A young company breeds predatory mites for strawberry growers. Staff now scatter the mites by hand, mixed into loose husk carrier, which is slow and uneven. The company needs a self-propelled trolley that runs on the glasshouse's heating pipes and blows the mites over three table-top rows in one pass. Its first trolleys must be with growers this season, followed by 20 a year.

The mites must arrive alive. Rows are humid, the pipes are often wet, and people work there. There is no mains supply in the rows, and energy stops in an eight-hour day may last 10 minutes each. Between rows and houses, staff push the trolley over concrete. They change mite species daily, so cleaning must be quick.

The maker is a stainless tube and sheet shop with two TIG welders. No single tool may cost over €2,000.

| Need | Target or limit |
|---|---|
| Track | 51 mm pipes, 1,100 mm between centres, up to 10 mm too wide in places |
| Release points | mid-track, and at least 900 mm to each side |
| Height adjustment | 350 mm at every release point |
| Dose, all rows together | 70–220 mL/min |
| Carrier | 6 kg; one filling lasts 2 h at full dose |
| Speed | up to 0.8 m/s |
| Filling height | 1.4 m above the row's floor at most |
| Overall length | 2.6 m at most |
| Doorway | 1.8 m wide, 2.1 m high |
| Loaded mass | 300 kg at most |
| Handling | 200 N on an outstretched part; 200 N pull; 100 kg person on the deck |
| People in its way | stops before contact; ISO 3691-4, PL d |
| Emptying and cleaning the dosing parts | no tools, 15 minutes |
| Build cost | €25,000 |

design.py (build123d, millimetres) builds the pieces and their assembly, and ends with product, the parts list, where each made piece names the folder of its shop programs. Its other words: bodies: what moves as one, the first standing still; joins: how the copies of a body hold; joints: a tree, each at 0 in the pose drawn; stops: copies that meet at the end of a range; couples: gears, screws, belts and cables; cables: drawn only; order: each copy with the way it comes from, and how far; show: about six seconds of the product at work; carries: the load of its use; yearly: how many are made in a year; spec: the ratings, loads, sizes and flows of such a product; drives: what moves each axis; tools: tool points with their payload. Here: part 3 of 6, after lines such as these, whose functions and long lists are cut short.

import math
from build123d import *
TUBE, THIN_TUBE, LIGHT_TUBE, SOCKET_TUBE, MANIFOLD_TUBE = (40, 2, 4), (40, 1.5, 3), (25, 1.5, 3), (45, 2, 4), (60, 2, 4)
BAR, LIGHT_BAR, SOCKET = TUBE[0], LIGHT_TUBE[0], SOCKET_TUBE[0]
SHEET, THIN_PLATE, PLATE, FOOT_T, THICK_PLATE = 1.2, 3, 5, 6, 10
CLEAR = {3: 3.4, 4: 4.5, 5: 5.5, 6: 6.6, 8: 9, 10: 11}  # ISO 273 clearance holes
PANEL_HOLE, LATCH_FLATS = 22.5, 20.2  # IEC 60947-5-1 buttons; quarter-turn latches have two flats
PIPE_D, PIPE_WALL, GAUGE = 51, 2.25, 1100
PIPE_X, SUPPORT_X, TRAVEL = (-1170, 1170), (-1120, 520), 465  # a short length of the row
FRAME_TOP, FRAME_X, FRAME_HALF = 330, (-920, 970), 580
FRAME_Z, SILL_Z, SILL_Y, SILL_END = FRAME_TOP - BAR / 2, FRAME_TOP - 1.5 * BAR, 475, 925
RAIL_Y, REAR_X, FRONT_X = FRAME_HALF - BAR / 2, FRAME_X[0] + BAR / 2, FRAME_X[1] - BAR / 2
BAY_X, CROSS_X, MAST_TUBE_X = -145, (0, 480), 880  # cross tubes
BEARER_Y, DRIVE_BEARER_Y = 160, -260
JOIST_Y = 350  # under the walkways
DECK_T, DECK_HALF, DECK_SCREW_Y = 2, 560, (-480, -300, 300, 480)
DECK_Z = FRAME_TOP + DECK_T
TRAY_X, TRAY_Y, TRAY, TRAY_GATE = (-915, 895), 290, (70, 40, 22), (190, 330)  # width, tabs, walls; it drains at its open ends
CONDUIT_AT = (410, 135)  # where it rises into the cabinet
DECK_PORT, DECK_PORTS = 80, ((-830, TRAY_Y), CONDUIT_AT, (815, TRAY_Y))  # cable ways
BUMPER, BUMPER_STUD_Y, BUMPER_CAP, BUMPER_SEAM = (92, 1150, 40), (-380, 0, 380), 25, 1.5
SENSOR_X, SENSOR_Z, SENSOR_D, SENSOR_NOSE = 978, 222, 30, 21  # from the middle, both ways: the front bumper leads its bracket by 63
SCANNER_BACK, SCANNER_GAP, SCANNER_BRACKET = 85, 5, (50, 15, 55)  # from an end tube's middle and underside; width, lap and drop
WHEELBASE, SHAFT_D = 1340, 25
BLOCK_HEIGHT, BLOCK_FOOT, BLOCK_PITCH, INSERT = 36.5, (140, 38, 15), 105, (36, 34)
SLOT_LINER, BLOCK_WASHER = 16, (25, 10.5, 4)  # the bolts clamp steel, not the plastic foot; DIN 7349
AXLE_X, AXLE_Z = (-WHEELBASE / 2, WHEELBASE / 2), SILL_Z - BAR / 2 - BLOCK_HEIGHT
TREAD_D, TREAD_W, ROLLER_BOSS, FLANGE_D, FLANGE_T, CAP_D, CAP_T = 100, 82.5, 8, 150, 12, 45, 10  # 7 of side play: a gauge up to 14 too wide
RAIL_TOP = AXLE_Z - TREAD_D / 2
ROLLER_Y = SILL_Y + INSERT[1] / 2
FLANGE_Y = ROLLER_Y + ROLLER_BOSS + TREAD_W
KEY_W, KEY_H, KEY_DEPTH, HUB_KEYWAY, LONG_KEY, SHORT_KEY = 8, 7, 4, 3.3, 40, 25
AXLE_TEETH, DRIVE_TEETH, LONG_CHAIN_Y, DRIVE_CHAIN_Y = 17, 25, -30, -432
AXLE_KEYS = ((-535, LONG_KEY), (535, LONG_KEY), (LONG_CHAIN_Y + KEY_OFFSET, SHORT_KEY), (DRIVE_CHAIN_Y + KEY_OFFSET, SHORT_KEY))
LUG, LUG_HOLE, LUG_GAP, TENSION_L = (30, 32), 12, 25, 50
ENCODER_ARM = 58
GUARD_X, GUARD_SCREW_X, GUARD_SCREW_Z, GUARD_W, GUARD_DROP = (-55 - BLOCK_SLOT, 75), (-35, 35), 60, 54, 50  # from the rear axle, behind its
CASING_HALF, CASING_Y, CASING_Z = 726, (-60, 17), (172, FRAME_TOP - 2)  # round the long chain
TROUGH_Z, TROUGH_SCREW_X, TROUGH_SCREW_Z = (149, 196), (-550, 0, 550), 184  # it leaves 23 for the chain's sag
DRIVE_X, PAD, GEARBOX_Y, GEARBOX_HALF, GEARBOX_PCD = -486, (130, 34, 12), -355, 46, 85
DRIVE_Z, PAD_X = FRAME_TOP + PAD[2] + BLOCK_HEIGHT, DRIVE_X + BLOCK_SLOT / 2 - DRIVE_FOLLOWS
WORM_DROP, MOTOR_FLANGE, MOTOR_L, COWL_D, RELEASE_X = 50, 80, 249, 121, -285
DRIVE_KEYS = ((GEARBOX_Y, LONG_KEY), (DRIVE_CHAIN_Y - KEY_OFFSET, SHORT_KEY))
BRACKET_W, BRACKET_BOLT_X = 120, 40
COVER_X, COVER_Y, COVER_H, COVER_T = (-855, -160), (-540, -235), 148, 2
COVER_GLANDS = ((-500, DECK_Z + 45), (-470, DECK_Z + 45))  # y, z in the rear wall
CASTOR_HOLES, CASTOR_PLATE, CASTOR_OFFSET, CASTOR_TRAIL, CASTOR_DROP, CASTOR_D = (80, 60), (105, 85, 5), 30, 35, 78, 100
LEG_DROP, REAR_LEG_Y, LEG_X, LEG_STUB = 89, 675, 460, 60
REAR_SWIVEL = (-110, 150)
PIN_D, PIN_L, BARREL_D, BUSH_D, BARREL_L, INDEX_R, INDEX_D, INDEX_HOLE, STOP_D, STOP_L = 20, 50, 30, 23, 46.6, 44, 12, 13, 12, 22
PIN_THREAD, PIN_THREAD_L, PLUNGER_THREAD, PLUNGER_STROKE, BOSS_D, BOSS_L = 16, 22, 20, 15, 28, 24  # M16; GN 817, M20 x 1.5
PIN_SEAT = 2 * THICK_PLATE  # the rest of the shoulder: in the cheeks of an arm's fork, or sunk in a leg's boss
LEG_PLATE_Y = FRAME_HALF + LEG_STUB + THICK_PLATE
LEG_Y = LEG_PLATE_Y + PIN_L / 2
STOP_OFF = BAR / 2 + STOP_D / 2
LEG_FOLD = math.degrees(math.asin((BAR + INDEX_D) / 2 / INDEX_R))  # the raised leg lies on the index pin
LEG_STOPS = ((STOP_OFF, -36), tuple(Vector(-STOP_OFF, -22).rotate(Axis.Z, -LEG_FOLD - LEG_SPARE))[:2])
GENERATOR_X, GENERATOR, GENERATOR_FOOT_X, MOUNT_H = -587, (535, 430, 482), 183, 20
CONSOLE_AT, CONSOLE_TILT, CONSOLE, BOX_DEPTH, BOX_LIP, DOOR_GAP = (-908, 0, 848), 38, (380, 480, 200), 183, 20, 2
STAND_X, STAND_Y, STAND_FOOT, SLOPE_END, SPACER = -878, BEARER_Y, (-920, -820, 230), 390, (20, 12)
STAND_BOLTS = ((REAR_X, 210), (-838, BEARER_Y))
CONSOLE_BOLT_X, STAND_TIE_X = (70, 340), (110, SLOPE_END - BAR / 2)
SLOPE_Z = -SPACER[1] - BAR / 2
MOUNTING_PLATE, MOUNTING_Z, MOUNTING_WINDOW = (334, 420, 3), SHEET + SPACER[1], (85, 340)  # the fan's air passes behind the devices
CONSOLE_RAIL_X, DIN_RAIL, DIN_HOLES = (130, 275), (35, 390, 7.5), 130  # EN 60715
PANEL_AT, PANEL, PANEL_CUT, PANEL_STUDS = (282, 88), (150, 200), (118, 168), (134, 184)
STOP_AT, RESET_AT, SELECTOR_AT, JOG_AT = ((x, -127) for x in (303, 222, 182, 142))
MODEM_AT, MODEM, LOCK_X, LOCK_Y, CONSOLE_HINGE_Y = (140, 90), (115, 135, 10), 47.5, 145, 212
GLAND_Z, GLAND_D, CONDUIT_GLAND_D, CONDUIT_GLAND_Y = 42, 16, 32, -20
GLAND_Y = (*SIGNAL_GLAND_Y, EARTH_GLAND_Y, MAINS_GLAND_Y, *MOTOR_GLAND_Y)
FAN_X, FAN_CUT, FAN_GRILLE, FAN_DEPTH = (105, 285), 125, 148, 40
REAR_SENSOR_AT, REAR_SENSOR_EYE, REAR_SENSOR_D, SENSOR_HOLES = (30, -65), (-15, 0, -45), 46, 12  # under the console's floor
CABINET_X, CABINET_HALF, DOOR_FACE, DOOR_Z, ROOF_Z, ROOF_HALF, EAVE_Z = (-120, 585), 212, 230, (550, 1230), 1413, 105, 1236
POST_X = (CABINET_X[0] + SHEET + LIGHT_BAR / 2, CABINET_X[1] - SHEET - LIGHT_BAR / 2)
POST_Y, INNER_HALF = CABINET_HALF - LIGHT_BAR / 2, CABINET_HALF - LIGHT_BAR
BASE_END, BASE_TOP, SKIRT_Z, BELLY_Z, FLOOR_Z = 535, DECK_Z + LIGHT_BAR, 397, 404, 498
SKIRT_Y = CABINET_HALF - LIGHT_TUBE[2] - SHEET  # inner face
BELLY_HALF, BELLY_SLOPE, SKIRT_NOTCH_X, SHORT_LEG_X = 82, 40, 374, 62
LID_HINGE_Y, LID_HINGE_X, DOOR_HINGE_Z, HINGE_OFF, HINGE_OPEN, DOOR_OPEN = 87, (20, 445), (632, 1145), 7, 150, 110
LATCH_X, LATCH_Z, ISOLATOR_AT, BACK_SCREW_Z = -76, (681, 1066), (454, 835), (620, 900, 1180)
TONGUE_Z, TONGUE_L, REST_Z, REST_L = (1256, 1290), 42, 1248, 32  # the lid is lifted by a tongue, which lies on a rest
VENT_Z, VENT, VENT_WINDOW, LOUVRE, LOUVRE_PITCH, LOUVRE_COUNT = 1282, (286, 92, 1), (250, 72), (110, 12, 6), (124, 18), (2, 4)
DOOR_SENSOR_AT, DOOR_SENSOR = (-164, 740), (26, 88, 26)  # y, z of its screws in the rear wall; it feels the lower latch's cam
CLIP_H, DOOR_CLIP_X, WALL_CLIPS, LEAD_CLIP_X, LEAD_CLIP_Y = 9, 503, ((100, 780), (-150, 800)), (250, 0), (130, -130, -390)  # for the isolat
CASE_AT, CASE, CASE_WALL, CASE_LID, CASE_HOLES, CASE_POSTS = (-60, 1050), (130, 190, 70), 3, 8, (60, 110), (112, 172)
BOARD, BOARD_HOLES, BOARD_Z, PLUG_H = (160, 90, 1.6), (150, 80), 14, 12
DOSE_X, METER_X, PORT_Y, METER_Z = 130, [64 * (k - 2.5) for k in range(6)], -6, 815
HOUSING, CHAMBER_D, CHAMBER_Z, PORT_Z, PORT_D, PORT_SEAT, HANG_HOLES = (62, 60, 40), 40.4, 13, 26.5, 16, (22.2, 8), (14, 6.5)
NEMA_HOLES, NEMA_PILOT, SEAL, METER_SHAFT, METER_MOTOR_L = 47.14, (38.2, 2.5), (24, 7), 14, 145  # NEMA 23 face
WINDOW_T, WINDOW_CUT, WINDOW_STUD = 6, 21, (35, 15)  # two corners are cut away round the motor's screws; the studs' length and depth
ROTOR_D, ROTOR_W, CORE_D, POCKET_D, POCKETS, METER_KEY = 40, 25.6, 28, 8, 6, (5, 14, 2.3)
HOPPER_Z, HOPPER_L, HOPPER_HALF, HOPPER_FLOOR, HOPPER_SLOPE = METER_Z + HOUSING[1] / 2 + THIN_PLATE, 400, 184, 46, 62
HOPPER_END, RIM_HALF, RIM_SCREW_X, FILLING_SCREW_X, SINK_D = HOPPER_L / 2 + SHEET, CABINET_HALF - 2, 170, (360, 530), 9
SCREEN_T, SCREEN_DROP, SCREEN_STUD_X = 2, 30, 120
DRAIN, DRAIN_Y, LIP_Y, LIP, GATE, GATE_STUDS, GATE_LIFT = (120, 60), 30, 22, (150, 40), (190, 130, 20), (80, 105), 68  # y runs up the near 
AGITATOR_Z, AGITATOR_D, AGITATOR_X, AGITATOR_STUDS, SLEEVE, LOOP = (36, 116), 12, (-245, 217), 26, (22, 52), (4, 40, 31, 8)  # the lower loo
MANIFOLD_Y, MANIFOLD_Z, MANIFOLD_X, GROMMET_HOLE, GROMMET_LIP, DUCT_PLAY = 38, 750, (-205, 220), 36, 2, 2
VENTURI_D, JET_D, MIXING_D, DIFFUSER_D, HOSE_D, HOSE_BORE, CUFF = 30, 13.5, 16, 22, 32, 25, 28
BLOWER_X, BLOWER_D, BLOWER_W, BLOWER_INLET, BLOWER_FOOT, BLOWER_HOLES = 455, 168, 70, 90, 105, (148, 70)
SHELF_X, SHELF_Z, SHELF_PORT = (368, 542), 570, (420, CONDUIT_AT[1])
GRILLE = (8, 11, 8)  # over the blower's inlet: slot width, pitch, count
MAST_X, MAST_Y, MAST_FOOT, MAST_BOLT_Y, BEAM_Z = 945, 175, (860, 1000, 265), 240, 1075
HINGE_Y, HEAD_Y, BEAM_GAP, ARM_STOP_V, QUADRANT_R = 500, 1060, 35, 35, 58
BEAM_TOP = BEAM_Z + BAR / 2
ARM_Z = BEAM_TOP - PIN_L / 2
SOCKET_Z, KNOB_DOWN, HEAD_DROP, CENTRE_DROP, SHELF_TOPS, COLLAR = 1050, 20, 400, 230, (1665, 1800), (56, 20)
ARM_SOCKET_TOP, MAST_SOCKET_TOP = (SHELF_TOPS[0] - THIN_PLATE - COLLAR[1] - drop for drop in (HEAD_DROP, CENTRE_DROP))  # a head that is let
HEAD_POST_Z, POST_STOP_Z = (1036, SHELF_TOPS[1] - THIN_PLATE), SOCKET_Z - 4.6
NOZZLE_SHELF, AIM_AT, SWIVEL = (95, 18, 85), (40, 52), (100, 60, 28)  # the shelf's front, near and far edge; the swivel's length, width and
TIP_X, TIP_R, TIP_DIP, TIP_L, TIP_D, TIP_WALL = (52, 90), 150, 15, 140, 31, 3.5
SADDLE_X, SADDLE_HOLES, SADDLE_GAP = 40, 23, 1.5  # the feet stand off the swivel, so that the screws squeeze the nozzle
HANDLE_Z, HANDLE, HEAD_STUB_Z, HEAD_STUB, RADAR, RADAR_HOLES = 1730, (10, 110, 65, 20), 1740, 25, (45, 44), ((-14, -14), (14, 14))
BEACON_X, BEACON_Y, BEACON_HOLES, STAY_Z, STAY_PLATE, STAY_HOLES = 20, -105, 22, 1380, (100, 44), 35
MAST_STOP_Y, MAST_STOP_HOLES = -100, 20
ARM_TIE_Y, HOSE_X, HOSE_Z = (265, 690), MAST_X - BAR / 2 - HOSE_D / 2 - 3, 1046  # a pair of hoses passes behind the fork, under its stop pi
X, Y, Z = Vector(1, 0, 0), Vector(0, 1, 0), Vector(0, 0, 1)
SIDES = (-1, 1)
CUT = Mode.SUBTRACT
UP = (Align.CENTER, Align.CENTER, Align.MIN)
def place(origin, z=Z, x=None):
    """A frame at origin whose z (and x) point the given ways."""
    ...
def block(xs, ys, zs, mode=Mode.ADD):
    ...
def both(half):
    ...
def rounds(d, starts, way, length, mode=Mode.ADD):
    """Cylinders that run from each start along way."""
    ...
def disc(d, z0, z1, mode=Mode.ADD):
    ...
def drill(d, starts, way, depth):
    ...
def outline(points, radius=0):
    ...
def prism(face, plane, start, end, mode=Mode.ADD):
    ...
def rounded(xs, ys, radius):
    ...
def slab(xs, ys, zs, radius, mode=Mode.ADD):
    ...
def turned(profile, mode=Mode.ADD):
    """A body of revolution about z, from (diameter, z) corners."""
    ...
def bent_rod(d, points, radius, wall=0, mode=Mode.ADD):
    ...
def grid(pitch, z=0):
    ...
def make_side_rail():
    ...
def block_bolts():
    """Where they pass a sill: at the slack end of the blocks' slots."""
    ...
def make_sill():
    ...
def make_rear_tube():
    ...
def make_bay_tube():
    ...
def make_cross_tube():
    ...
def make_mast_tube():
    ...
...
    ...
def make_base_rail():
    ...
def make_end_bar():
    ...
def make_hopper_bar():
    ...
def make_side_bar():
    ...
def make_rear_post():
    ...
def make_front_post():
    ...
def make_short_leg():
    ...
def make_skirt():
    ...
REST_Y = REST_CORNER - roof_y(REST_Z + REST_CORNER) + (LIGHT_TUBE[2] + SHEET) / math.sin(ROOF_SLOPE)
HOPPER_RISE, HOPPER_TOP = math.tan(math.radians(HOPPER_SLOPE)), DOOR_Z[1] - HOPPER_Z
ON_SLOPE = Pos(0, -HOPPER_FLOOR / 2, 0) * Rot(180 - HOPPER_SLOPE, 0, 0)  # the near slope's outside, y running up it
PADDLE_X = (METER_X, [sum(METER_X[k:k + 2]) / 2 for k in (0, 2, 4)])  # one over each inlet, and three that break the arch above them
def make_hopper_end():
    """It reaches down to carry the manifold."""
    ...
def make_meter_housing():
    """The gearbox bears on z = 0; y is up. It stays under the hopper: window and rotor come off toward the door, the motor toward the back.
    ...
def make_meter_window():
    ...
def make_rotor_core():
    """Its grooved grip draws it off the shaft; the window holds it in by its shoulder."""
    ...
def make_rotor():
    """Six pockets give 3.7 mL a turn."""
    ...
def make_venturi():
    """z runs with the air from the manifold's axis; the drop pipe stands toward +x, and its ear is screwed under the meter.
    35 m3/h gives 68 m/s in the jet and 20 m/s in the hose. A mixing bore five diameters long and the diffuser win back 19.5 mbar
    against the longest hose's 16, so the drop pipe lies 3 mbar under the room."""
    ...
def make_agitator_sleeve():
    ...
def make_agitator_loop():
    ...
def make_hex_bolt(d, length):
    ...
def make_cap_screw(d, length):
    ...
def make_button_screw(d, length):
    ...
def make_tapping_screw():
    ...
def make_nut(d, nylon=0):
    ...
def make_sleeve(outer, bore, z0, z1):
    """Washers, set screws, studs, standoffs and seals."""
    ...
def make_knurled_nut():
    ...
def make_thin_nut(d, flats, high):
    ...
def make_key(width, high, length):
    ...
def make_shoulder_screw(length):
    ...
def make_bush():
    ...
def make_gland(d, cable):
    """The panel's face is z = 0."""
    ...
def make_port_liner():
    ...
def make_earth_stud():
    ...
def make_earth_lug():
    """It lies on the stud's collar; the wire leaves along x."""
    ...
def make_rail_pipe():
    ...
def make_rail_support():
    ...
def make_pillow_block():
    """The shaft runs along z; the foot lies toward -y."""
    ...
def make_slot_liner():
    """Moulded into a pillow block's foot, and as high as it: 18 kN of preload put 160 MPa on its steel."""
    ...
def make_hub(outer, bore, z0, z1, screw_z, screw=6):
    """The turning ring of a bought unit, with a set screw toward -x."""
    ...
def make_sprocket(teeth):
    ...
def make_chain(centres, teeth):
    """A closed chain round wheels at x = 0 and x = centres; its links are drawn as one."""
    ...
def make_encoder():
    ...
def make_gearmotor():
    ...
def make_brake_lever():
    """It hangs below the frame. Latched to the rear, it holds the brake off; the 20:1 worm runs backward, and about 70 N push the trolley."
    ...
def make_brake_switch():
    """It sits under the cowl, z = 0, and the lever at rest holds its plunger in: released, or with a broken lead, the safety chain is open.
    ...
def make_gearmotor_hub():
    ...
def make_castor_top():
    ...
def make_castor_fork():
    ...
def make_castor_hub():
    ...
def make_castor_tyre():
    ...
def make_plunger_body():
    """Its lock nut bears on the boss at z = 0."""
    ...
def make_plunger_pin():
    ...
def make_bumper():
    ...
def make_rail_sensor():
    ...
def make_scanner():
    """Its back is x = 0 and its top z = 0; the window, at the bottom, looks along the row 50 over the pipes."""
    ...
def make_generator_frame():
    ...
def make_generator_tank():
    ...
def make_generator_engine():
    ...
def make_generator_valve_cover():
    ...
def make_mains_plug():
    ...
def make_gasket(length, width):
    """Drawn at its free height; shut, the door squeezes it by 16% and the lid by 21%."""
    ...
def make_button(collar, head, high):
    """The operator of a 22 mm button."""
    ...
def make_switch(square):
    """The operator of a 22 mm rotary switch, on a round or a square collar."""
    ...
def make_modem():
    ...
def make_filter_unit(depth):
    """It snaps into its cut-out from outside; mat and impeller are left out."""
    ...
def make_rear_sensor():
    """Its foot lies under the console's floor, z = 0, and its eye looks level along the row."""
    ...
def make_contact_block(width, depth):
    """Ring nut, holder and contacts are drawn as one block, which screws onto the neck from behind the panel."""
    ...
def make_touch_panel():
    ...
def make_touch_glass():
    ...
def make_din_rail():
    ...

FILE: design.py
def make_din_device(high, wide, deep, poles):
    """A device whose foot snaps over the rail, with a row of terminals along both edges."""
    width, _, top = DIN_RAIL
    jaw = [(width / 2 + 0.05, top), (width / 2 + 0.05, top - 1), (width / 2 - 0.6, top - 1), (width / 2 + 0.6, top - 4)]
    with BuildPart() as device:
        block(both(high / 2), both(wide / 2), (top - 4, top + deep - 20))
        block(both(high / 2 - 16), both(wide / 2), (top, top + deep))
        prism(outline(jaw + [(-x, z) for x, z in reversed(jaw)]), Plane.XZ, *both(wide / 2), CUT)
        with Locations((0, 0, top + deep - 26)), GridLocations(high - 16, wide / poles, 2, poles):
            Cylinder(2, 6, align=UP, mode=CUT)
    return device.part


def make_stop_box():
    """Its terminals hand the mast's cable on to the beacon and the heads' radars."""
    with BuildPart() as box:
        prism(rounded(both(33), (-66, 0), 6), Plane.YZ, -BAR / 2, 42)
        drill(5, [(0, y, 0) for y in both(MAST_STOP_HOLES)], -Z, 13)
        drill(22, [(42, 0, -33)], -X, 14)
    return box.part


def make_beacon_base():
    with BuildPart() as base:
        turned([(0, 0), (72, 0), (72, 22), (58, 40), (0, 40)])
        drill(5, [(x, 0) for x in both(BEACON_HOLES)], Z, 12)
    return base.part


def make_beacon_dome():
    with BuildPart() as dome:
        disc(54, 40, 112)
        fillet(dome.edges().group_by(Axis.Z)[-1], 12)
        disc(48, 40, 100, CUT)
    return dome.part


def make_star_knob():
    """Its tip is z = 0."""
    with BuildPart() as knob:
        disc(8, 0, 16)
        disc(16, 16, 28)
        with BuildSketch(Plane.XY.offset(28)):
            Circle(20)
            with PolarLocations(23, 7):
                Circle(6, mode=CUT)
        extrude(amount=13)
    return knob.part


def make_aim_knob():
    with BuildPart() as knob:
        disc(14, 0, 10)
        with BuildSketch(Plane.XY.offset(10)):
            Circle(16)
            with PolarLocations(18.5, 7):
                Circle(5, mode=CUT)
        extrude(amount=10)
        disc(6, 0, 20, CUT)
    return knob.part


def make_nozzle_tip():
    """Drawn free: the nozzle stretches it by 1, which holds it on. It is soft, since it leads the bumper by 191."""
    tangent = TIP_R * math.tan(math.radians(TIP_DIP / 2))
    knee = X * (TIP_X[1] + tangent)
    with BuildPart() as tip:
        bent_rod(TIP_D, [X * TIP_X[0], knee, knee + X.rotate(Axis.Y, TIP_DIP) * (tangent + TIP_L)], TIP_R, TIP_WALL)
    return tip.part


def make_saddle():
    r = HOSE_BORE / 2
    with BuildPart() as saddle:
        block(both(10), both(SADDLE_HOLES + 7), (SADDLE_GAP, SADDLE_GAP + 2))
        for grow, mode in ((2, Mode.ADD), (0, CUT)):
            block(both(10), both(r + grow), (0, r), mode)
            rounds(2 * (r + grow), [(-10, 0, r)], X, 20, mode)
        block(both(10), both(r + 2), (-2, SADDLE_GAP), CUT)
        drill(CLEAR[5], [(0, y, SADDLE_GAP) for y in both(SADDLE_HOLES)], Z, 2)
    return saddle.part


def make_cable_clip(cable):
    with BuildPart() as clip:
        slab(both(12), both(12), (0, 2), 3)
        prism(rounded(both(7), (1, CLIP_H + 7), 3), Plane.XZ, *both(4))
        drill(cable + 0.2, [(0, -4, CLIP_H)], Y, 8)
    return clip.part


def make_hose_cuff():
    """The hose is bonded into z = 0; the spigot enters from -z."""
    with BuildPart() as cuff:
        turned([(HOSE_BORE, 0), (HOSE_D + 2, 0), (HOSE_D + 2, -10), (HOSE_D - 1, -12), (HOSE_D - 1, -CUFF), (HOSE_BORE, -CUFF)])
        block((HOSE_D / 2 - 2, HOSE_D / 2 + 6), both(10), (-26, -17))  # the clip's worm
    return cuff.part


# Seals and motors of the dosing unit: bought

def make_grommet():
    """Drawn free: the venturi squeezes its wall by 14%."""
    wall, bore = MANIFOLD_TUBE[1], VENTURI_D - 1
    with BuildPart() as grommet:
        turned([(bore, GROMMET_LIP), (GROMMET_HOLE + 6, GROMMET_LIP), (GROMMET_HOLE + 6, 0), (GROMMET_HOLE, 0), (GROMMET_HOLE, -wall), (GROMMET_HOLE + 1.4, -wall),
                (GROMMET_HOLE - 1, -wall - 3), (bore, -wall - 3)])
    return grommet.part


BLOWER_MOUTH, BLOWER_REACH = MANIFOLD_TUBE[0] / 2 - MANIFOLD_TUBE[1] - DUCT_PLAY, 12  # half its width, and how far it enters the manifold
BLOWER_Z = MANIFOLD_Z + BLOWER_MOUTH - BLOWER_D / 2


def make_duct_seal():
    """Tape round the blower's mouth, drawn free: the manifold squeezes it by a third."""
    with BuildPart() as seal:
        for grow, mode in ((1.5 * DUCT_PLAY, Mode.ADD), (0, CUT)):
            prism(rounded(both(BLOWER_MOUTH + grow), both(BLOWER_MOUTH + grow), 1 + grow), Plane.YZ, -BLOWER_REACH, 0, mode)
    return seal.part


METER_SOCKET = (0, 39, 17 - METER_MOTOR_L)


def make_meter_motor():
    """NEMA 23 closed-loop stepper with its driver and a 10:1 planetary gear; the shaft points to +z."""
    with BuildPart() as motor:
        slab(both(28.5), both(28.5), (-14, 0), 2)
        disc(56, -55, -14)
        disc(38.1, 0, 2)
        slab(both(28.5), both(28.5), (-111, -55), 6)
        slab(both(27), both(27), (-METER_MOTOR_L, -111), 4)
        rounds(12, [METER_SOCKET], -Y, 13)  # M12 socket
        disc(METER_SHAFT + 0.1, -20, 2, CUT)
        disc(26.1, -20, -14, CUT)
        drill(5, grid([NEMA_HOLES] * 2), -Z, 12)
    return motor.part


METER_KEY_Z, METER_KEY_SEAT = 22, 4


def make_meter_shaft():
    width, length, _ = METER_KEY
    with BuildPart() as shaft:
        turned([(0, -19.9), (26, -19.9), (26, -14.1), (METER_SHAFT, -14.1), (METER_SHAFT, 29.5), (METER_SHAFT - 1, 30), (0, 30)])
        with BuildSketch(Plane.YZ.offset(METER_KEY_SEAT)):
            with Locations((0, METER_KEY_Z)):
                SlotOverall(length, width, rotation=90)
        extrude(amount=width, mode=CUT)
    return shaft.part


def eared_flange():
    with BuildSketch() as flange:
        SlotCenterToCenter(2 * AGITATOR_STUDS, 16)
    extrude(flange.sketch, 5)
    drill(CLEAR[5], [(x, 0) for x in both(AGITATOR_STUDS)], Z, 5)


def make_agitator_motor():
    with BuildPart() as motor:
        eared_flange()
        slab(both(17), (-22, 50), (0, 33), 5)
        rounds(32, [(0, 50, 17)], Y, 70)
        disc(SLEEVE[0] + 0.1, 0, 33, CUT)
    return motor.part


def make_agitator_bearing():
    with BuildPart() as bearing:
        eared_flange()
        disc(30, 0, 14)
        disc(AGITATOR_D + 0.08, 0, 14, CUT)
    return bearing.part


def make_blower():
    """z runs along its shaft from the middle of the scroll toward the motor; y is up."""
    half, mouth_x, mouth_y, foot = BLOWER_W / 2, DOSE_X + MANIFOLD_X[1] - BLOWER_REACH - BLOWER_X, MANIFOLD_Z - BLOWER_Z, SHELF_Z - BLOWER_Z
    with BuildPart() as blower:
        disc(BLOWER_D, -half, half)
        prism(rounded((mouth_y - BLOWER_MOUTH, mouth_y + BLOWER_MOUTH), both(BLOWER_MOUTH), 1), Plane.YZ, mouth_x, 0)
        disc(112, half, 160)
        with Locations((0, 0, half + 10)), PolarLocations(58, 20):
            Box(8, 3, 115, align=UP)
        disc(124, 160, 210)
        block(both(32), (50, 95), (BLOWER_FOOT - 35, BLOWER_FOOT + 35))  # terminal box
        block(both(30), (foot, -45), (BLOWER_FOOT - 45, BLOWER_FOOT + 45))
        block(both(BLOWER_HOLES[0] / 2 + 9), (foot, foot + 6), (BLOWER_FOOT - 45, BLOWER_FOOT + 45))
        disc(BLOWER_D - 6, 3 - half, half - 3, CUT)
        block((mouth_x, -3), (mouth_y - BLOWER_MOUTH + 3, mouth_y + BLOWER_MOUTH - 4), both(BLOWER_MOUTH - 3), CUT)
        with BuildSketch(Plane.XY.offset(-half)):
            for y in (GRILLE[1] * (k - (GRILLE[2] - 1) / 2) for k in range(GRILLE[2])):
                with Locations((0, y)):
                    SlotOverall(round(math.sqrt(BLOWER_INLET ** 2 - 4 * y * y)), GRILLE[0])
        extrude(amount=3, mode=CUT)
        disc(14.1, 0, 150, CUT)
        drill(CLEAR[5], [(x, foot, BLOWER_FOOT + z) for x, z, _ in grid(BLOWER_HOLES)], Y, 6)
    return blower.part


def make_impeller():
    with BuildPart() as impeller:
        disc(140, 24, 27)
        disc(14, 10, 149.9)
        with Locations((0, 0, -24)), PolarLocations(50, 10), Locations(Rot(0, 0, -30)):
            Box(38, 2, 48, align=UP)
    return impeller.part


# Where things stand. Pairs are listed near side first, or rear first.

def spot(frame, *point):
    return (frame * Pos(*point)).position


def way(frame, *direction):
    return spot(frame, *direction) - frame.position


def set_screw_at(frame, z, reach):
    """A set screw whose top lies reach from a hub's axis, toward -x."""
    return frame * place((-reach, 0, z), -X)


FLIP = Rot(180, 0, 0)
AXLES = [Pos(x, 0, AXLE_Z) for x in AXLE_X]
DRIVE = Pos(DRIVE_X, 0, DRIVE_Z)
WHEELS = [axle * place((0, 0, 0), s * Y, Z) for axle in AXLES for s in SIDES]
BLOCKS = [axle * place((0, s * SILL_Y, 0), Y, X) for axle in AXLES for s in SIDES] + [DRIVE * place((0, -RAIL_Y, 0), -Y, X)]
LINERS = [frame * place((x, -BLOCK_HEIGHT, 0), Y, X) for frame in BLOCKS for x in both(BLOCK_PITCH / 2)]
BLOCK_SEATS = ([Pos(x, y, SILL_Z - BAR / 2 - BLOCK_FOOT[2]) * FLIP for y in both(SILL_Y) for x in block_bolts()]
               + [Pos(PAD_X + x, -RAIL_Y, FRAME_TOP + PAD[2] + BLOCK_FOOT[2]) for x in both(BLOCK_PITCH / 2)])
BRAKE_RELEASE = DRIVE * Pos(RELEASE_X, GEARBOX_Y, -WORM_DROP - COWL_D / 2)
TENSIONERS = [(x, s * SILL_Y, SILL_Z - BAR / 2 - LUG_HOLE, -math.copysign(1, x)) for x in AXLE_X for s in SIDES] + [(DRIVE_X, -RAIL_Y, FRAME_TOP + LUG[1] - LUG_HOLE, -1)]
LUG_OFF = BLOCK_FOOT[0] / 2 + LUG_GAP
SPROCKETS = [AXLES[0] * place((0, LONG_CHAIN_Y, 0), Y, Z), AXLES[1] * place((0, LONG_CHAIN_Y, 0), Y, Z), AXLES[0] * place((0, DRIVE_CHAIN_Y, 0), Y, Z)]
DRIVE_SPROCKET = DRIVE * place((0, DRIVE_CHAIN_Y, 0), -Y, Z)
DRIVE_RUN = Vector(DRIVE_X - AXLE_X[0], 0, DRIVE_Z - AXLE_Z)
ENCODER = AXLES[1] * place((0, SILL_Y - BAR / 2, 0), -Y, Z)
KEY_Z = SHAFT_D / 2 - KEY_DEPTH
LEGS = [Pos(LEG_X, s * LEG_Y, FRAME_Z) * Rot(0, LEG_FOLD, 0) for s in SIDES]
CASTORS = [frame * Pos(0, 0, -LEG_DROP - CASTOR_PLATE[2]) for frame in
           [Pos(REAR_X + CASTOR_OFFSET, s * REAR_LEG_Y, FRAME_Z) for s in SIDES] + [leg * Pos(-CASTOR_OFFSET, 0, 0) for leg in LEGS]]
FORKS = [castor * Rot(0, 0, turn) for castor, turn in zip(CASTORS, (*REAR_SWIVEL, 0, 0))]
CASTOR_WHEELS = [fork * place((CASTOR_TRAIL, 0, -CASTOR_DROP), Y, X) for fork in FORKS]

HINGES = [place((MAST_X, s * HINGE_Y, BEAM_TOP), Z, s * Y) for s in SIDES]
PIVOTS = [place((LEG_X, s * LEG_PLATE_Y, FRAME_Z), s * Y) for s in SIDES] + [hinge * FLIP for hinge in HINGES]
PLUNGERS = [place((LEG_X, s * (LEG_PLATE_Y - BOSS_L), FRAME_Z - INDEX_R), -s * Y) for s in SIDES] + [hinge * Pos(INDEX_R, 0, BOSS_L) for hinge in HINGES]
BARREL_END = (PIN_L - BARREL_L) / 2
HEADS = [Pos(MAST_X, y, 0) for y in (-HEAD_Y, HEAD_Y, 0)]
KNOB_WAYS = (Y, -Y, X)
KNOBS = [head * place((0, 0, top - KNOB_DOWN), out) for head, top, out in zip(HEADS, (ARM_SOCKET_TOP, ARM_SOCKET_TOP, MAST_SOCKET_TOP), KNOB_WAYS)]
SHELVES = [head * Pos(0, 0, top) for head in HEADS for top in SHELF_TOPS]
SWIVELS = [shelf * Pos(*AIM_AT, PLATE) for shelf in SHELVES]  # lower, then upper: one turns to the near row, the other to the far one
AIM_WAYS = SIDES * len(HEADS)
SADDLE_SCREWS = [[swivel * Pos(x, s * y, SADDLE_GAP + 2) for x in (SADDLE_X, -SADDLE_X) for y in both(SADDLE_HOLES)] for swivel, s in zip(SWIVELS, AIM_WAYS)]
RADARS = [head * place((BAR / 2 + HEAD_STUB + PLATE, 0, HEAD_STUB_Z), X, Y) for head in HEADS]
BEACON = HEADS[2] * Pos(BEACON_X, BEACON_Y, HEAD_POST_Z[1])
MAST_STOP = Pos(MAST_X, MAST_STOP_Y, BEAM_Z - BAR / 2)
MAST_BOLTS = [(x, s * MAST_BOLT_Y) for x in (MAST_TUBE_X, FRONT_X) for s in SIDES]
BUMPERS = [place((FRAME_X[0], 0, FRAME_Z), Z, -X), Pos(FRAME_X[1], 0, FRAME_Z)]
BOLT_SLEEVES = {  # the tube, and where its sleeves stand
    "Rear tube-1": [Pos(REAR_X, y, FRAME_Z) for y in both(STAND_BOLTS[0][1])] + [place((REAR_X, y, FRAME_Z), -X) for y in BUMPER_STUD_Y],
    "Front tube-1": [Pos(FRONT_X, y, FRAME_Z) for y in both(MAST_BOLT_Y)] + [place((FRONT_X, y, FRAME_Z), X) for y in BUMPER_STUD_Y],
    "Mast tube-1": [Pos(MAST_TUBE_X, y, FRAME_Z) for y in both(MAST_BOLT_Y)],
    "Drive bearer-1": [Pos(DRIVE_X + x, DRIVE_BEARER_Y, FRAME_Z) for x in both(BRACKET_BOLT_X)],
    **{f"Cross tube-{k}": [Pos(x, y, FRAME_Z) for y in both(POST_Y)] for k, x in enumerate(CROSS_X, 1)},
    **{f"Bearer-{k}": [Pos(STAND_BOLTS[1][0], y, FRAME_Z)] for k, y in enumerate(both(BEARER_Y), 1)},
    **{f"Stand slope-{k}": [ON_CONSOLE * Pos(x, y, SLOPE_Z) for x in CONSOLE_BOLT_X] for k, y in enumerate(both(STAND_Y), 1)},
}
SLEEVED = [(tube, frame) for tube, frames in BOLT_SLEEVES.items() for frame in frames]
JOIST_Z = FRAME_TOP - LIGHT_BAR / 2
NIP_GUARD = AXLES[0] * Pos(0, BAR / 2 - SILL_Y, 0)
SENSORS = [place((s * SENSOR_X, s * GAUGE / 2, SENSOR_Z), Z, -s * X) for s in SIDES]
SCANNERS = [place((x - s * SCANNER_BACK, 0, FRAME_TOP - BAR - SCANNER_GAP), Z, s * X) for x, s in zip((REAR_X, FRONT_X), SIDES)]
ON_GENERATOR = Pos(GENERATOR_X, 0, DECK_Z)
MAINS_PLUG = ON_GENERATOR * place((-225, 50, 195), -X)
IN_CONSOLE = ON_CONSOLE * Pos(CONSOLE[0] / 2, 0, 0)
CONSOLE_LID = IN_CONSOLE * Pos(0, 0, CONSOLE[2]) * FLIP
ON_FACE = ON_CONSOLE * Pos(0, 0, CONSOLE[2])
DIN_RAILS = [ON_CONSOLE * Pos(x, 0, MOUNTING_Z + MOUNTING_PLATE[2]) for x in CONSOLE_RAIL_X]
DEVICES = {"Breakers": (0, -150, (85, 72, 70, 4)), "Contactor": (0, -68, (80, 45, 85, 4)), "Safety relay": (0, -30, (99, 23, 110, 4)), "PLC": (0, 36, (100, 100, 75, 12)),
           "Terminals": (0, 142, (60, 100, 48, 20)), "Travel inverter": (1, -112, (128, 72, 110, 7)), "Blower inverter": (1, -20, (128, 72, 110, 7)),
           "Power supply": (1, 80, (125, 60, 110, 5)), "Branch breakers": (1, 146, (90, 36, 80, 4))}  # rail, place along it, sizes
ON_RAIL = {name: DIN_RAILS[rail] * Pos(0, y, 0) for name, (rail, y, _) in DEVICES.items()}
FILTERS = [ON_CONSOLE * place((x, CONSOLE[1] / 2, BOX_DEPTH / 2), Y, X) for x in FAN_X]
REAR_SENSOR = ON_CONSOLE * Pos(*REAR_SENSOR_AT)
GLANDS = [ON_CONSOLE * place((0, y, GLAND_Z), -X) for y in GLAND_Y] + [place((COVER_X[0], *at), -X) for at in COVER_GLANDS]
CONDUIT_GLANDS = [ON_CONSOLE * place((0, CONDUIT_GLAND_Y, GLAND_Z), -X), place((*CONDUIT_AT, FLOOR_Z), -Z)]
DOOR_HINGES = [place((CABINET_X[1] + HINGE_OFF, -CABINET_HALF - DOOR_GAP / 2, z), Z, -Y) for z in DOOR_HINGE_Z]
DOOR_HINGES += [place((x, LID_HINGE_Y, ROOF_Z + HINGE_OFF), -X, -Y) for x in LID_HINGE_X]
DOOR_HINGES += [ON_CONSOLE * place((CONSOLE[0] + HINGE_OFF, s * CONSOLE_HINGE_Y, BOX_DEPTH + DOOR_GAP / 2), Y, Z) for s in SIDES]
LATCHES = [place((LATCH_X, -DOOR_FACE, z), -Y, X) for z in LATCH_Z] + [ON_FACE * Pos(LOCK_X, s * LOCK_Y, 0) for s in SIDES]
GRIPS = [DOOR_FACE - INNER_HALF] * 2 + [CONSOLE[2] - BOX_DEPTH + SHEET] * 2
ISOLATOR = place((ISOLATOR_AT[0], -DOOR_FACE, ISOLATOR_AT[1]), -Y, X)
CLIPS = [place((DOOR_CLIP_X, SHEET - DOOR_FACE, ISOLATOR_AT[1] + z), Y, Z) for z in (70, -70)] + [place((CABINET_X[1] - SHEET, *at), -X, Y) for at in WALL_CLIPS]
EARTHS = [("Fan side-1", ON_CONSOLE * place((sum(FAN_X) / 2, CONSOLE[1] / 2 - SHEET, 80), -Y, -Z)), ("Console lid-1", ON_FACE * place((320, -45, -SHEET), -Z, -X)),
          ("Front wall-1", place((CABINET_X[1] - SHEET, 155, 720), -X, -Z)), ("Door-1", place((500, SHEET - DOOR_FACE, 1170), Y, -Z)),
          ("Stand foot-1", place((STAND_FOOT[0] + 12, -100, DECK_Z + FOOT_T), Z, Y)), ("Front wall-1", place((CABINET_X[1] - SHEET, -160, 1170), -X, -Z))]
STUD_AT = [frame for _, frame in EARTHS]
WIRE_CLIPS = [STUD_AT[3] * Pos(85, 0, 0) * Rot(0, 0, 90)] + [place((REAR_X, y, FRAME_TOP - BAR), -Z, X) for y in LEAD_CLIP_Y]
WIRE_CLIPS += [place((x, POST_Y, DOOR_Z[0] + LIGHT_BAR), Z, -Y) for x in LEAD_CLIP_X] + [Pos(POST_X[0], 0, DOOR_Z[0])]
WIRE_CLIPS += [place((FRONT_X, y, FRAME_TOP - BAR), -Z, X) for y in LEAD_CLIP_Y]
ON_VENT = place((CABINET_X[0], 0, VENT_Z), -X, -Y)
ON_DOOR_SENSOR = place((CABINET_X[0] + SHEET, *DOOR_SENSOR_AT), X, Y)
IN_CASE = place((CABINET_X[1] - SHEET, *CASE_AT), -X, -Y)
ON_BOARD = IN_CASE * Pos(0, 0, BOARD_Z) * Rot(0, 0, -90)
HOPPER = Pos(DOSE_X, 0, HOPPER_Z)
DRAIN_AT = HOPPER * ON_SLOPE
METERS = [place((DOSE_X + x, PORT_Y + PORT_Z, METER_Z), -Y, X) for x in METER_X]
VENTURIS = [place((DOSE_X + x, MANIFOLD_Y, MANIFOLD_Z), -Z, -Y) for x in METER_X]
AGITATORS = [HOPPER * place((0, 0, z), -X, -Y) for z in AGITATOR_Z]
PADDLES = [HOPPER * place((x, 0, z), X, -Z) for xs, z in zip(PADDLE_X, AGITATOR_Z) for x in xs]
AGITATOR_MOTORS = [HOPPER * place((HOPPER_END, 0, z), X, -Z) for z in AGITATOR_Z]
AGITATOR_HUBS = [motor * Rot(0, 0, 90) for motor in AGITATOR_MOTORS]
STUDS = [HOPPER * place((s * HOPPER_L / 2, 0, z + off), s * X) for s in SIDES for z in AGITATOR_Z for off in both(AGITATOR_STUDS)]
SCREEN_STUDS = [HOPPER * Pos(x, y, HOPPER_TOP) for y in both(POST_Y) for x in both(SCREEN_STUD_X)]
DRAIN_STUDS = [DRAIN_AT * Pos(x, GATE_STUDS[1], -SHEET) for x in both(GATE_STUDS[0])]
BLOWER = place((BLOWER_X, MANIFOLD_Y, BLOWER_Z), -Y, X)
TUBE_ENDS = ([place((REAR_X, s * (REAR_LEG_Y + BAR / 2), FRAME_Z), s * Y, X) for s in SIDES] + [place((SILL_END, y, SILL_Z), X, Y) for y in both(SILL_Y)]
             + [leg * Pos(0, 0, BAR / 2) for leg in LEGS] + [ON_CONSOLE * place((SLOPE_END, y, SLOPE_Z), X, Y) for y in both(STAND_Y)]
             + [head * Pos(0, 0, HEAD_POST_Z[0]) * FLIP for head in HEADS] + [place((FRAME_X[0], y, SILL_Z), -X, Y) for y in both(SILL_Y)]
             + [hinge * place((x, 0, z - BEAM_TOP), out, Y) for x, z, out in ((-BAR / 2, ARM_Z, -X), (-BEAM_GAP, BEAM_Z, X)) for hinge in HINGES])
SMALL_ENDS = ([place((BASE_END, y, DECK_Z + LIGHT_BAR / 2), X, Y) for y in both(POST_Y)] + [Pos(x, y, DOOR_Z[1]) for x in POST_X for y in both(POST_Y)]
              + [place((CABINET_X[1] + REST_L, REST_Y, REST_Z), X, Y)] + [place((CABINET_X[0] + SHEET, y, DECK_Z + LIGHT_BAR / 2), -X, Y) for y in both(POST_Y)])
BAR_Z = (DOOR_Z[0] + LIGHT_BAR / 2, DOOR_Z[1] - LIGHT_BAR / 2)

# The hose bundle at its four ties, and the hoses' ties further on
BUNDLE = [place(at, on, Y.cross(Vector(on))) for at, on in (((715, 150, 420), (10, -3, 3)), ((800, 108, 470), (7, -4, 6)), ((862, 48, 572), (2, -3, 9)), ((872, 0, 757), (0, -0.5, 10)))]
ARM_TIES = [place((MAST_X, s * y, HOSE_Z), -Y, X) for s in SIDES for y in ARM_TIE_Y]
PAIR_TIES = [head * place((-75, s * 140, 1275), (-2, 0, 10), (10, 0, 2)) for head, s in zip(HEADS, SIDES)] + [place((MAST_X - 75, 0, 1060), (-3, 1, 10), (5, 10, 0.5))]

if __name__ == "__main__":
    long_key, short_key = make_key(KEY_W, KEY_H, LONG_KEY), make_key(KEY_W, KEY_H, SHORT_KEY)
    tapping_screw, lock_nut, small_lock_nut, small_nut = make_tapping_screw(), make_nut(8, 2.4), make_nut(6, 1.8), make_nut(5, 1.5)
    bolt_sleeve, block_sleeve, rod, knurled_nut = make_bolt_sleeve(), make_block_sleeve(), make_sleeve(5, 0, -WINDOW_STUD[0], 0), make_knurled_nut()
    pipe, support, side_rail, sill, cross, bearer_tube, rear_leg = make_rail_pipe(), make_rail_support(), make_side_rail(), make_sill(), make_cross_tube(), make_bearer(), make_rear_leg()
    castor_plate, lug, stub, leg_plate = make_castor_plate(), make_tension_lug(), make_leg_stub(), make_leg_plate()
    stop_pin, swing_leg, barrel, bush = make_stop_pin(), make_swing_leg(), make_barrel(), make_bush()
    axle, roller, flange, end_cap, pillow_block, sprocket = make_axle(), make_roller(), make_flange(), make_end_cap(), make_pillow_block(), make_sprocket(AXLE_TEETH)
    insert = make_hub(INSERT[0], SHAFT_D, *both(INSERT[1] / 2), 13.5)
    castor_top, fork, castor_hub, tyre, bumper = make_castor_top(), make_castor_fork(), make_castor_hub(), make_castor_tyre(), make_bumper()
    stand_post, stand_slope, stand_tie, spacer, din_rail = make_stand_post(), make_stand_slope(), make_stand_tie(), make_spacer(), make_din_rail()
    base_rail, end_bar, hopper_bar, side_bar = make_base_rail(), make_end_bar(), make_hopper_bar(), make_side_bar()
    rear_post, front_post, skirt = make_rear_post(), make_front_post(), make_skirt()
    hopper_end, housing, window, core, rotor, venturi = make_hopper_end(), make_meter_housing(), make_meter_window(), make_rotor_core(), make_rotor(), make_venturi()
    meter_motor, meter_shaft, sleeve, loop = make_meter_motor(), make_meter_shaft(), make_agitator_sleeve(), make_agitator_loop()
    head_post, swivel, nozzle, tip, saddle, cuff = make_head_post(), make_nozzle_swivel(), make_nozzle(), make_nozzle_tip(), make_saddle(), make_hose_cuff()
    clinch_stud, short_screw = make_sleeve(5, 0, 0, 15), make_button_screw(5, 10)
    stop_button, gland, gland_nut = make_button(28, 40, 42), make_gland(GLAND_D, 10), make_thin_nut(GLAND_D, 20, 4)
    assembly = Compound(children=[
        *[place((0, y, RAIL_TOP - PIPE_D / 2), X) * pipe for y in both(GAUGE / 2)],  # Rail pipe
        *[Pos(x, 0, 0) * support for x in SUPPORT_X],  # Rail support

        *[Pos(0, y, FRAME_Z) * side_rail for y in both(RAIL_Y)],  # Side rail
        Pos(REAR_X, 0, FRAME_Z) * make_rear_tube(),  # Rear tube-1
        Pos(BAY_X, 0, FRAME_Z) * make_bay_tube(),  # Bay tube-1
        *[Pos(x, 0, FRAME_Z) * cross for x in CROSS_X],  # Cross tube
        Pos(MAST_TUBE_X, 0, FRAME_Z) * make_mast_tube(),  # Mast tube-1
        Pos(FRONT_X, 0, FRAME_Z) * make_front_tube(),  # Front tube-1
        *[Pos(0, y, FRAME_Z) * bearer_tube for y in both(BEARER_Y)],  # Bearer
        Pos(0, DRIVE_BEARER_Y, FRAME_Z) * make_drive_bearer(),  # Drive bearer-1
        *[Pos(0, y, SILL_Z) * sill for y in both(SILL_Y)],  # Sill
        Pos(0, JOIST_Y, JOIST_Z) * make_rear_joist(),  # Rear joist-1
        *[Pos(0, y, JOIST_Z) * make_middle_joist() for y in both(JOIST_Y)],  # Middle joist
        *[Pos(0, y, JOIST_Z) * make_front_joist() for y in (-JOIST_Y, 0, JOIST_Y)],  # Front joist
        *[frame * bolt_sleeve for _, frame in SLEEVED],  # Bolt sleeve
        *[Pos(x, y, SILL_Z) * block_sleeve for y in both(SILL_Y) for x in block_bolts()],  # Block sleeve
        *[Pos(REAR_X, y, FRAME_Z) * rear_leg for y in both(REAR_LEG_Y)],  # Rear leg
        *[castor * castor_plate for castor in CASTORS],  # Castor plate
        *[place((x + s * (LUG_OFF + PLATE / 2) - PLATE / 2, y, z), X, -Y) * lug for x, y, z, s in TENSIONERS],  # Tension lug
        Pos(PAD_X, -RAIL_Y, FRAME_TOP) * make_bearing_pad(),  # Bearing pad-1
        *[frame * make_sensor_bracket() for frame in SENSORS],  # Sensor bracket
        *[frame * make_scanner_bracket() for frame in SCANNERS],  # Scanner bracket
        Pos(0, TRAY_Y, FRAME_TOP - BAR - TRAY[1]) * make_cable_tray(),  # Cable tray-1
        Pos() * make_chain_wall(),  # Chain wall-1
        Pos() * make_chain_plate(),  # Chain plate-1
        *[place((LEG_X, s * FRAME_HALF, FRAME_Z), s * Y, X) * stub for s in SIDES],  # Leg stub
        *[place((LEG_X, s * (LEG_PLATE_Y - THICK_PLATE / 2) + THICK_PLATE / 2, FRAME_Z), -Y, X) * leg_plate for s in SIDES],  # Leg plate
        *[place((LEG_X + x, s * (LEG_PLATE_Y - THICK_PLATE), FRAME_Z + z), s * Y) * stop_pin for s in SIDES for x, z in LEG_STOPS],  # Stop pin
        *[hinge * Pos(-STOP_OFF, v, THICK_PLATE) * FLIP * stop_pin for hinge in HINGES for v in both(ARM_STOP_V)],  # Stop pin
        *[frame * make_tube_cap() for frame in TUBE_ENDS],  # Tube cap
        Pos(0, 0, FRAME_TOP) * make_deck(),  # Deck-1
        *[Pos(at) * make_port_liner() for at in [(*port, DECK_Z) for port in DECK_PORTS] + [(*SHELF_PORT, SHELF_Z)]],  # Port liner
        *[Pos(x, y, DECK_Z) * tapping_screw for x, y in deck_screws() if x > BAY_X or y > 0],  # Deck screw
        Pos(0, 0, DECK_Z) * make_deck_hatch(),  # Deck hatch-1
        *[Pos(x, y, DECK_Z + DECK_T) * short_screw for x, y in hatch_screws()],  # Hatch screw
        COVER_AT * make_drive_cover(),  # Drive cover-1
        *[Pos(x, y, DECK_Z + COVER_T) * tapping_screw for x, y in deck_screws() if x <= BAY_X and y < 0],  # Cover screw
        *[frame * bumper for frame in BUMPERS],  # Bumper
        *[frame * place((-BAR, y, 0), -X) * lock_nut for frame in BUMPERS for y in BUMPER_STUD_Y],  # Bumper nut
        *[frame * make_rail_sensor() for frame in SENSORS],  # Rail sensor
        *[frame * Pos(0, 0, PLATE) * make_thin_nut(SENSOR_D, 36, 5) for frame in SENSORS],  # Sensor nut
        *[frame * make_scanner() for frame in SCANNERS],  # Scanner
        *[frame * place(hole, -X) * short_screw for frame in SCANNERS for hole in scanner_holes(-THIN_PLATE)],  # Scanner screw

        *[frame * axle for frame in AXLES],  # Axle
        *[frame * Pos(0, y, KEY_Z) * long_key for frame, keys in ((AXLES[0], AXLE_KEYS[:2]), (AXLES[1], AXLE_KEYS[:2]), (DRIVE, DRIVE_KEYS[:1])) for y, _ in keys],  # Long key
        *[frame * Pos(0, key[0], KEY_Z) * short_key for frame, key in ((AXLES[0], AXLE_KEYS[2]), (AXLES[1], AXLE_KEYS[2]), (AXLES[0], AXLE_KEYS[3]), (DRIVE, DRIVE_KEYS[1]))],  # Short key
        *[wheel * Pos(0, 0, ROLLER_Y) * roller for wheel in WHEELS],  # Roller
        *[wheel * Pos(0, 0, FLANGE_Y) * flange for wheel in WHEELS],  # Flange
        *[wheel * Pos(0, 0, FLANGE_Y + FLANGE_T) * end_cap for wheel in WHEELS],  # End cap
        *[wheel * Pos(0, 0, FLANGE_Y + FLANGE_T + CAP_T) * make_sleeve(16, 8.4, 0, 1.6) for wheel in WHEELS],  # Axle washer
        *[wheel * Pos(0, 0, FLANGE_Y + FLANGE_T + CAP_T + 1.6) * make_button_screw(8, 25) for wheel in WHEELS],  # Axle screw
        *[frame * pillow_block for frame in BLOCKS],  # Pillow block
        *[frame * make_slot_liner() for frame in LINERS],  # Slot liner
        *[frame * insert for frame in BLOCKS],  # Bearing insert
        *[set_screw_at(frame, 13.5, SHAFT_D / 2 + 6) * make_sleeve(6, 0, -6, 0) for frame in BLOCKS],  # Insert screw
        *[seat * make_sleeve(*BLOCK_WASHER[:2], 0, BLOCK_WASHER[2]) for seat in BLOCK_SEATS],  # Block washer
        *[seat * Pos(0, 0, BLOCK_WASHER[2]) * make_hex_bolt(10, 80) for seat in BLOCK_SEATS[:8]],  # Block bolt
        *[Pos(x, y, SILL_Z + BAR / 2) * make_nut(10, 3) for y in both(SILL_Y) for x in block_bolts()],  # Block nut
        *[seat * Pos(0, 0, BLOCK_WASHER[2]) * make_hex_bolt(10, 30) for seat in BLOCK_SEATS[8:]],  # Pad bolt
        *[place((x + s * (BLOCK_FOOT[0] / 2 + TENSION_L), y, z), s * X) * make_hex_bolt(8, TENSION_L) for x, y, z, s in TENSIONERS],  # Tension screw
        *[place((x + s * (LUG_OFF + PLATE), y, z), s * X) * make_nut(8) for x, y, z, s in TENSIONERS],  # Tension nut
        *[frame * sprocket for frame in SPROCKETS],  # Axle sprocket
        DRIVE_SPROCKET * make_sprocket(DRIVE_TEETH),  # Drive sprocket-1
        *[set_screw_at(frame, 16, SHAFT_D / 2 + 12) * make_sleeve(6, 0, -12, 0) for frame in (*SPROCKETS, DRIVE_SPROCKET)],  # Sprocket screw
        AXLES[0] * place((0, LONG_CHAIN_Y, 0), Y, X) * make_chain(WHEELBASE, (AXLE_TEETH, AXLE_TEETH)),  # Long chain-1
        AXLES[0] * place((0, DRIVE_CHAIN_Y, 0), Y, DRIVE_RUN) * make_chain(DRIVE_RUN.length, (AXLE_TEETH, DRIVE_TEETH)),  # Drive chain-1
        NIP_GUARD * make_nip_guard(),  # Nip guard-1
        *[NIP_GUARD * place((x, SHEET, GUARD_SCREW_Z), Y) * tapping_screw for x in GUARD_SCREW_X],  # Guard screw
        Pos(0, sum(CASING_Y) / 2, TROUGH_Z[0]) * make_chain_trough(),  # Chain trough-1
        *[place((x, y + s * SHEET, TROUGH_SCREW_Z), s * Y) * tapping_screw for y, s in zip(CASING_Y, SIDES) for x in TROUGH_SCREW_X],  # Trough screw
        ENCODER * make_encoder(),  # Encoder-1
        ENCODER * make_hub(INSERT[0], SHAFT_D, 0.5, 52, 46),  # Encoder hub-1
        set_screw_at(ENCODER, 46, SHAFT_D / 2 + 6) * make_sleeve(6, 0, -6, 0),  # Insert screw-6
        ENCODER * Pos(ENCODER_ARM, 0, 1.5) * tapping_screw,  # Encoder screw-1
        DRIVE * Pos(0, GEARBOX_Y, 0) * make_gearmotor(),  # Gearmotor-1
        DRIVE * place((0, GEARBOX_Y - GEARBOX_HALF, 0), Y, Z) * make_gearmotor_hub(),  # Gearmotor hub-1
        BRAKE_RELEASE * FLIP * make_brake_lever(),  # Brake lever-1
        BRAKE_RELEASE * make_brake_switch(),  # Brake switch-1
        DRIVE * make_drive_shaft(),  # Drive shaft-1
        DRIVE * Pos(0, GEARBOX_Y + GEARBOX_HALF, 0) * make_drive_bracket(),  # Drive bracket-1
        *[DRIVE * place((x, GEARBOX_Y + GEARBOX_HALF + PLATE, z), Y) * make_cap_screw(8, 16) for x, z in gearbox_holes()],  # Gearbox screw
        *[Pos(DRIVE_X + x, DRIVE_BEARER_Y, FRAME_TOP + PLATE) * make_hex_bolt(8, 60) for x in both(BRACKET_BOLT_X)],  # Bracket bolt
        *[Pos(DRIVE_X + x, DRIVE_BEARER_Y, FRAME_TOP - BAR) * FLIP * lock_nut for x in both(BRACKET_BOLT_X)],  # Bracket nut

        *[leg * swing_leg for leg in LEGS],  # Swing leg
        *[pivot * Pos(0, 0, BARREL_END) * barrel for pivot in PIVOTS],  # Barrel
        *[pivot * end * bush for pivot in PIVOTS for end in (Pos(0, 0, BARREL_END) * FLIP, Pos(0, 0, PIN_L - BARREL_END))],  # Bush
        *[pivot * Pos(0, 0, -PIN_SEAT) * make_shoulder_screw(PIN_L + PIN_SEAT) for pivot in PIVOTS[:2]],  # Pivot screw
        *[pivot * Pos(0, 0, -BOSS_L - PIN_SEAT) * make_pivot_boss() for pivot in PIVOTS[:2]],  # Pivot boss
        *[frame * Pos(0, 0, -BOSS_L) * make_plunger_boss() for frame in PLUNGERS],  # Plunger boss
        *[frame * make_plunger_body() for frame in PLUNGERS],  # Plunger body
        *[frame * make_plunger_pin() for frame in PLUNGERS],  # Plunger pin
        *[castor * castor_top for castor in CASTORS],  # Castor top

        *[frame * fork for frame in FORKS],  # Castor fork
        *[frame * castor_hub for frame in CASTOR_WHEELS],  # Castor hub
        *[frame * tyre for frame in CASTOR_WHEELS],  # Castor tyre
        *[castor * Pos(hole) * make_hex_bolt(8, 20) for castor in CASTORS for hole in grid(CASTOR_HOLES, CASTOR_PLATE[2])],  # Castor bolt
        *[castor * Pos(hole) * FLIP * lock_nut for castor in CASTORS for hole in grid(CASTOR_HOLES, -3)],  # Castor nut

        ON_GENERATOR * make_generator_frame(),  # Generator frame-1
        ON_GENERATOR * Pos(47, 0, 0) * make_generator_tank(),  # Generator tank-1
        ON_GENERATOR * make_generator_engine(),  # Generator engine-1
        ON_GENERATOR * place((88, -170, 226), -Y, X) * make_generator_valve_cover(),  # Generator valve cover-1
        *[ON_GENERATOR * place((x, 3 - GENERATOR[1] / 2, 370), -Y) * make_sleeve(19, 0, 0, 4) for x in (-175, -35)],  # Generator stud
        MAINS_PLUG * make_mains_plug(),  # Generator plug-1
        *[ON_GENERATOR * Pos(hole) * FLIP * make_cap_screw(8, 16) for hole in grid((2 * GENERATOR_FOOT_X, 2 * BEARER_Y), -DECK_T - TUBE[1])],  # Generator bolt

        Pos(STAND_X, 0, DECK_Z) * make_stand_foot(),  # Stand foot-1
        *[Pos(STAND_X, y, DECK_Z + FOOT_T) * stand_post for y in both(STAND_Y)],  # Stand post
        *[ON_CONSOLE * Pos(0, y, SLOPE_Z) * stand_slope for y in both(STAND_Y)],  # Stand slope
        *[ON_CONSOLE * Pos(x, 0, SLOPE_Z) * stand_tie for x in STAND_TIE_X],  # Stand tie
        *[Pos(x, s * y, FRAME_TOP - BAR) * FLIP * make_hex_bolt(8, 65) for x, y in STAND_BOLTS for s in SIDES],  # Stand bolt
        *[Pos(x, s * y, DECK_Z + FOOT_T) * lock_nut for x, y in STAND_BOLTS for s in SIDES],  # Stand nut
        *[IN_CONSOLE * Pos(x, y, -SPACER[1]) * make_console_pad() for x, y in console_bolts()],  # Console pad
        *[IN_CONSOLE * Pos(x, y, SHEET) * spacer for x, y in console_bolts()],  # Spacer
        IN_CONSOLE * make_console_box(),  # Console box-1
        IN_CONSOLE * Rot(0, 0, 180) * make_console_side(),  # Console side-1
        IN_CONSOLE * make_fan_side(),  # Fan side-1
        FILTERS[0] * make_filter_unit(FAN_DEPTH),  # Filter fan-1
        FILTERS[1] * make_filter_unit(FAN_DEPTH / 2),  # Outlet filter-1
        REAR_SENSOR * make_rear_sensor(),  # Rear sensor-1
        *[REAR_SENSOR * Pos(0, y, SHEET) * short_screw for y in both(SENSOR_HOLES)],  # Sensor screw
        IN_CONSOLE * Pos(0, 0, MOUNTING_Z) * make_mounting_plate(),  # Mounting plate-1
        *[IN_CONSOLE * Pos(x, y, MOUNTING_Z + MOUNTING_PLATE[2]) * make_hex_bolt(8, 80) for x, y in console_bolts()],  # Console bolt
        *[IN_CONSOLE * Pos(x, y, SLOPE_Z - BAR / 2) * FLIP * lock_nut for x, y in console_bolts()],  # Console nut
        CONSOLE_LID * make_console_lid(),  # Console lid-1
        CONSOLE_LID * Pos(0, 0, SHEET) * make_gasket(*CONSOLE[:2]),  # Console gasket-1
        ON_FACE * Pos(*PANEL_AT) * make_touch_panel(),  # Touch panel-1
        ON_FACE * Pos(*PANEL_AT) * make_touch_glass(),  # Touch glass-1
        *[ON_FACE * Pos(*PANEL_AT) * Pos(stud) * FLIP * make_nut(4, 1.8) for stud in grid(PANEL_STUDS, -SHEET)],  # Panel nut
        ON_FACE * Pos(*STOP_AT) * make_sleeve(90, PANEL_HOLE, 0, 1),  # Stop disc-1
        ON_FACE * Pos(*STOP_AT, 1) * stop_button,  # Stop button-1
        ON_FACE * Pos(*RESET_AT) * make_button(29, 23, 13),  # Reset button-1
        ON_FACE * Pos(*SELECTOR_AT) * make_switch(False),  # Selector-1
        ON_FACE * Pos(*JOG_AT) * make_switch(True),  # Jog switch-1
        *[ON_FACE * Pos(*at, -SHEET) * make_contact_block(32, 42) for at in (STOP_AT, RESET_AT, SELECTOR_AT, JOG_AT)],  # Contact block
        ON_FACE * Pos(*MODEM_AT) * make_modem(),  # Modem-1
        ON_FACE * Pos(*MODEM_AT, -SHEET) * FLIP * make_thin_nut(22, 27, 4),  # Modem nut-1
        *[frame * din_rail for frame in DIN_RAILS],  # DIN rail
        *[frame * Pos(0, y, 1) * short_screw for frame in DIN_RAILS for y in both(DIN_HOLES)],  # Rail screw
        ON_RAIL["Terminals"] * make_din_device(*DEVICES["Terminals"][2]),  # Terminals-1
        ON_RAIL["Safety relay"] * make_din_device(*DEVICES["Safety relay"][2]),  # Safety relay-1
        ON_RAIL["Contactor"] * make_din_device(*DEVICES["Contactor"][2]),  # Contactor-1
        ON_RAIL["PLC"] * make_din_device(*DEVICES["PLC"][2]),  # PLC-1
        ON_RAIL["Power supply"] * make_din_device(*DEVICES["Power supply"][2]),  # Power supply-1
        ON_RAIL["Branch breakers"] * make_din_device(*DEVICES["Branch breakers"][2]),  # Branch breakers-1
        ON_RAIL["Travel inverter"] * make_din_device(*DEVICES["Travel inverter"][2]),  # Travel inverter-1
        ON_RAIL["Breakers"] * make_din_device(*DEVICES["Breakers"][2]),  # Breakers-1
        ON_RAIL["Blower inverter"] * make_din_device(*DEVICES["Blower inverter"][2]),  # Blower inverter-1
        *[frame * gland for frame in GLANDS],  # Gland
        *[frame * Pos(0, 0, -t) * FLIP * gland_nut for frame, t in zip(GLANDS, [SHEET] * (len(GLANDS) - 2) + [COVER_T] * 2)],  # Gland nut
        *[frame * make_gland(CONDUIT_GLAND_D, 26) for frame in CONDUIT_GLANDS],  # Conduit gland
        *[frame * Pos(0, 0, -SHEET) * FLIP * make_thin_nut(CONDUIT_GLAND_D, 36, 5) for frame in CONDUIT_GLANDS],  # Conduit nut
        *[frame * make_earth_stud() for frame in STUD_AT],  # Earth stud
        *[frame * make_earth_lug() for frame in STUD_AT],  # Earth lug
        *[frame * Pos(0, 0, 2) * small_lock_nut for frame in STUD_AT],  # Earth nut

        *[Pos(0, y, DECK_Z + LIGHT_BAR / 2) * base_rail for y in both(POST_Y)],  # Base rail
        *[Pos(x, y, DECK_Z + LIGHT_BAR / 2) * make_short_sleeve() for y in both(POST_Y) for x in CROSS_X],  # Short sleeve
        *[Pos(x, 0, DECK_Z + LIGHT_BAR / 2) * end_bar for x in (POST_X[0], BASE_END - LIGHT_BAR / 2)],  # End bar
        *[Pos(x, 0, z) * end_bar for x, z in ((POST_X[0], DOOR_Z[0] - LIGHT_BAR / 2), (POST_X[1], FLOOR_Z + LIGHT_BAR / 2))],  # End bar
        *[Pos(x, 0, BAR_Z[1]) * end_bar for x in POST_X],  # End bar
        *[Pos(0, y, BAR_Z[1]) * hopper_bar for y in both(POST_Y)],  # Hopper bar
        *[Pos(0, y, BAR_Z[0]) * side_bar for y in both(POST_Y)],  # Side bar
        *[Pos(POST_X[0], y, BASE_TOP) * rear_post for y in both(POST_Y)],  # Rear post
        *[Pos(POST_X[1], y, SKIRT_Z) * front_post for y in both(POST_Y)],  # Front post
        *[Pos(SHORT_LEG_X, y, BASE_TOP) * make_short_leg() for y in both(SKIRT_Y - LIGHT_BAR / 2)],  # Short leg
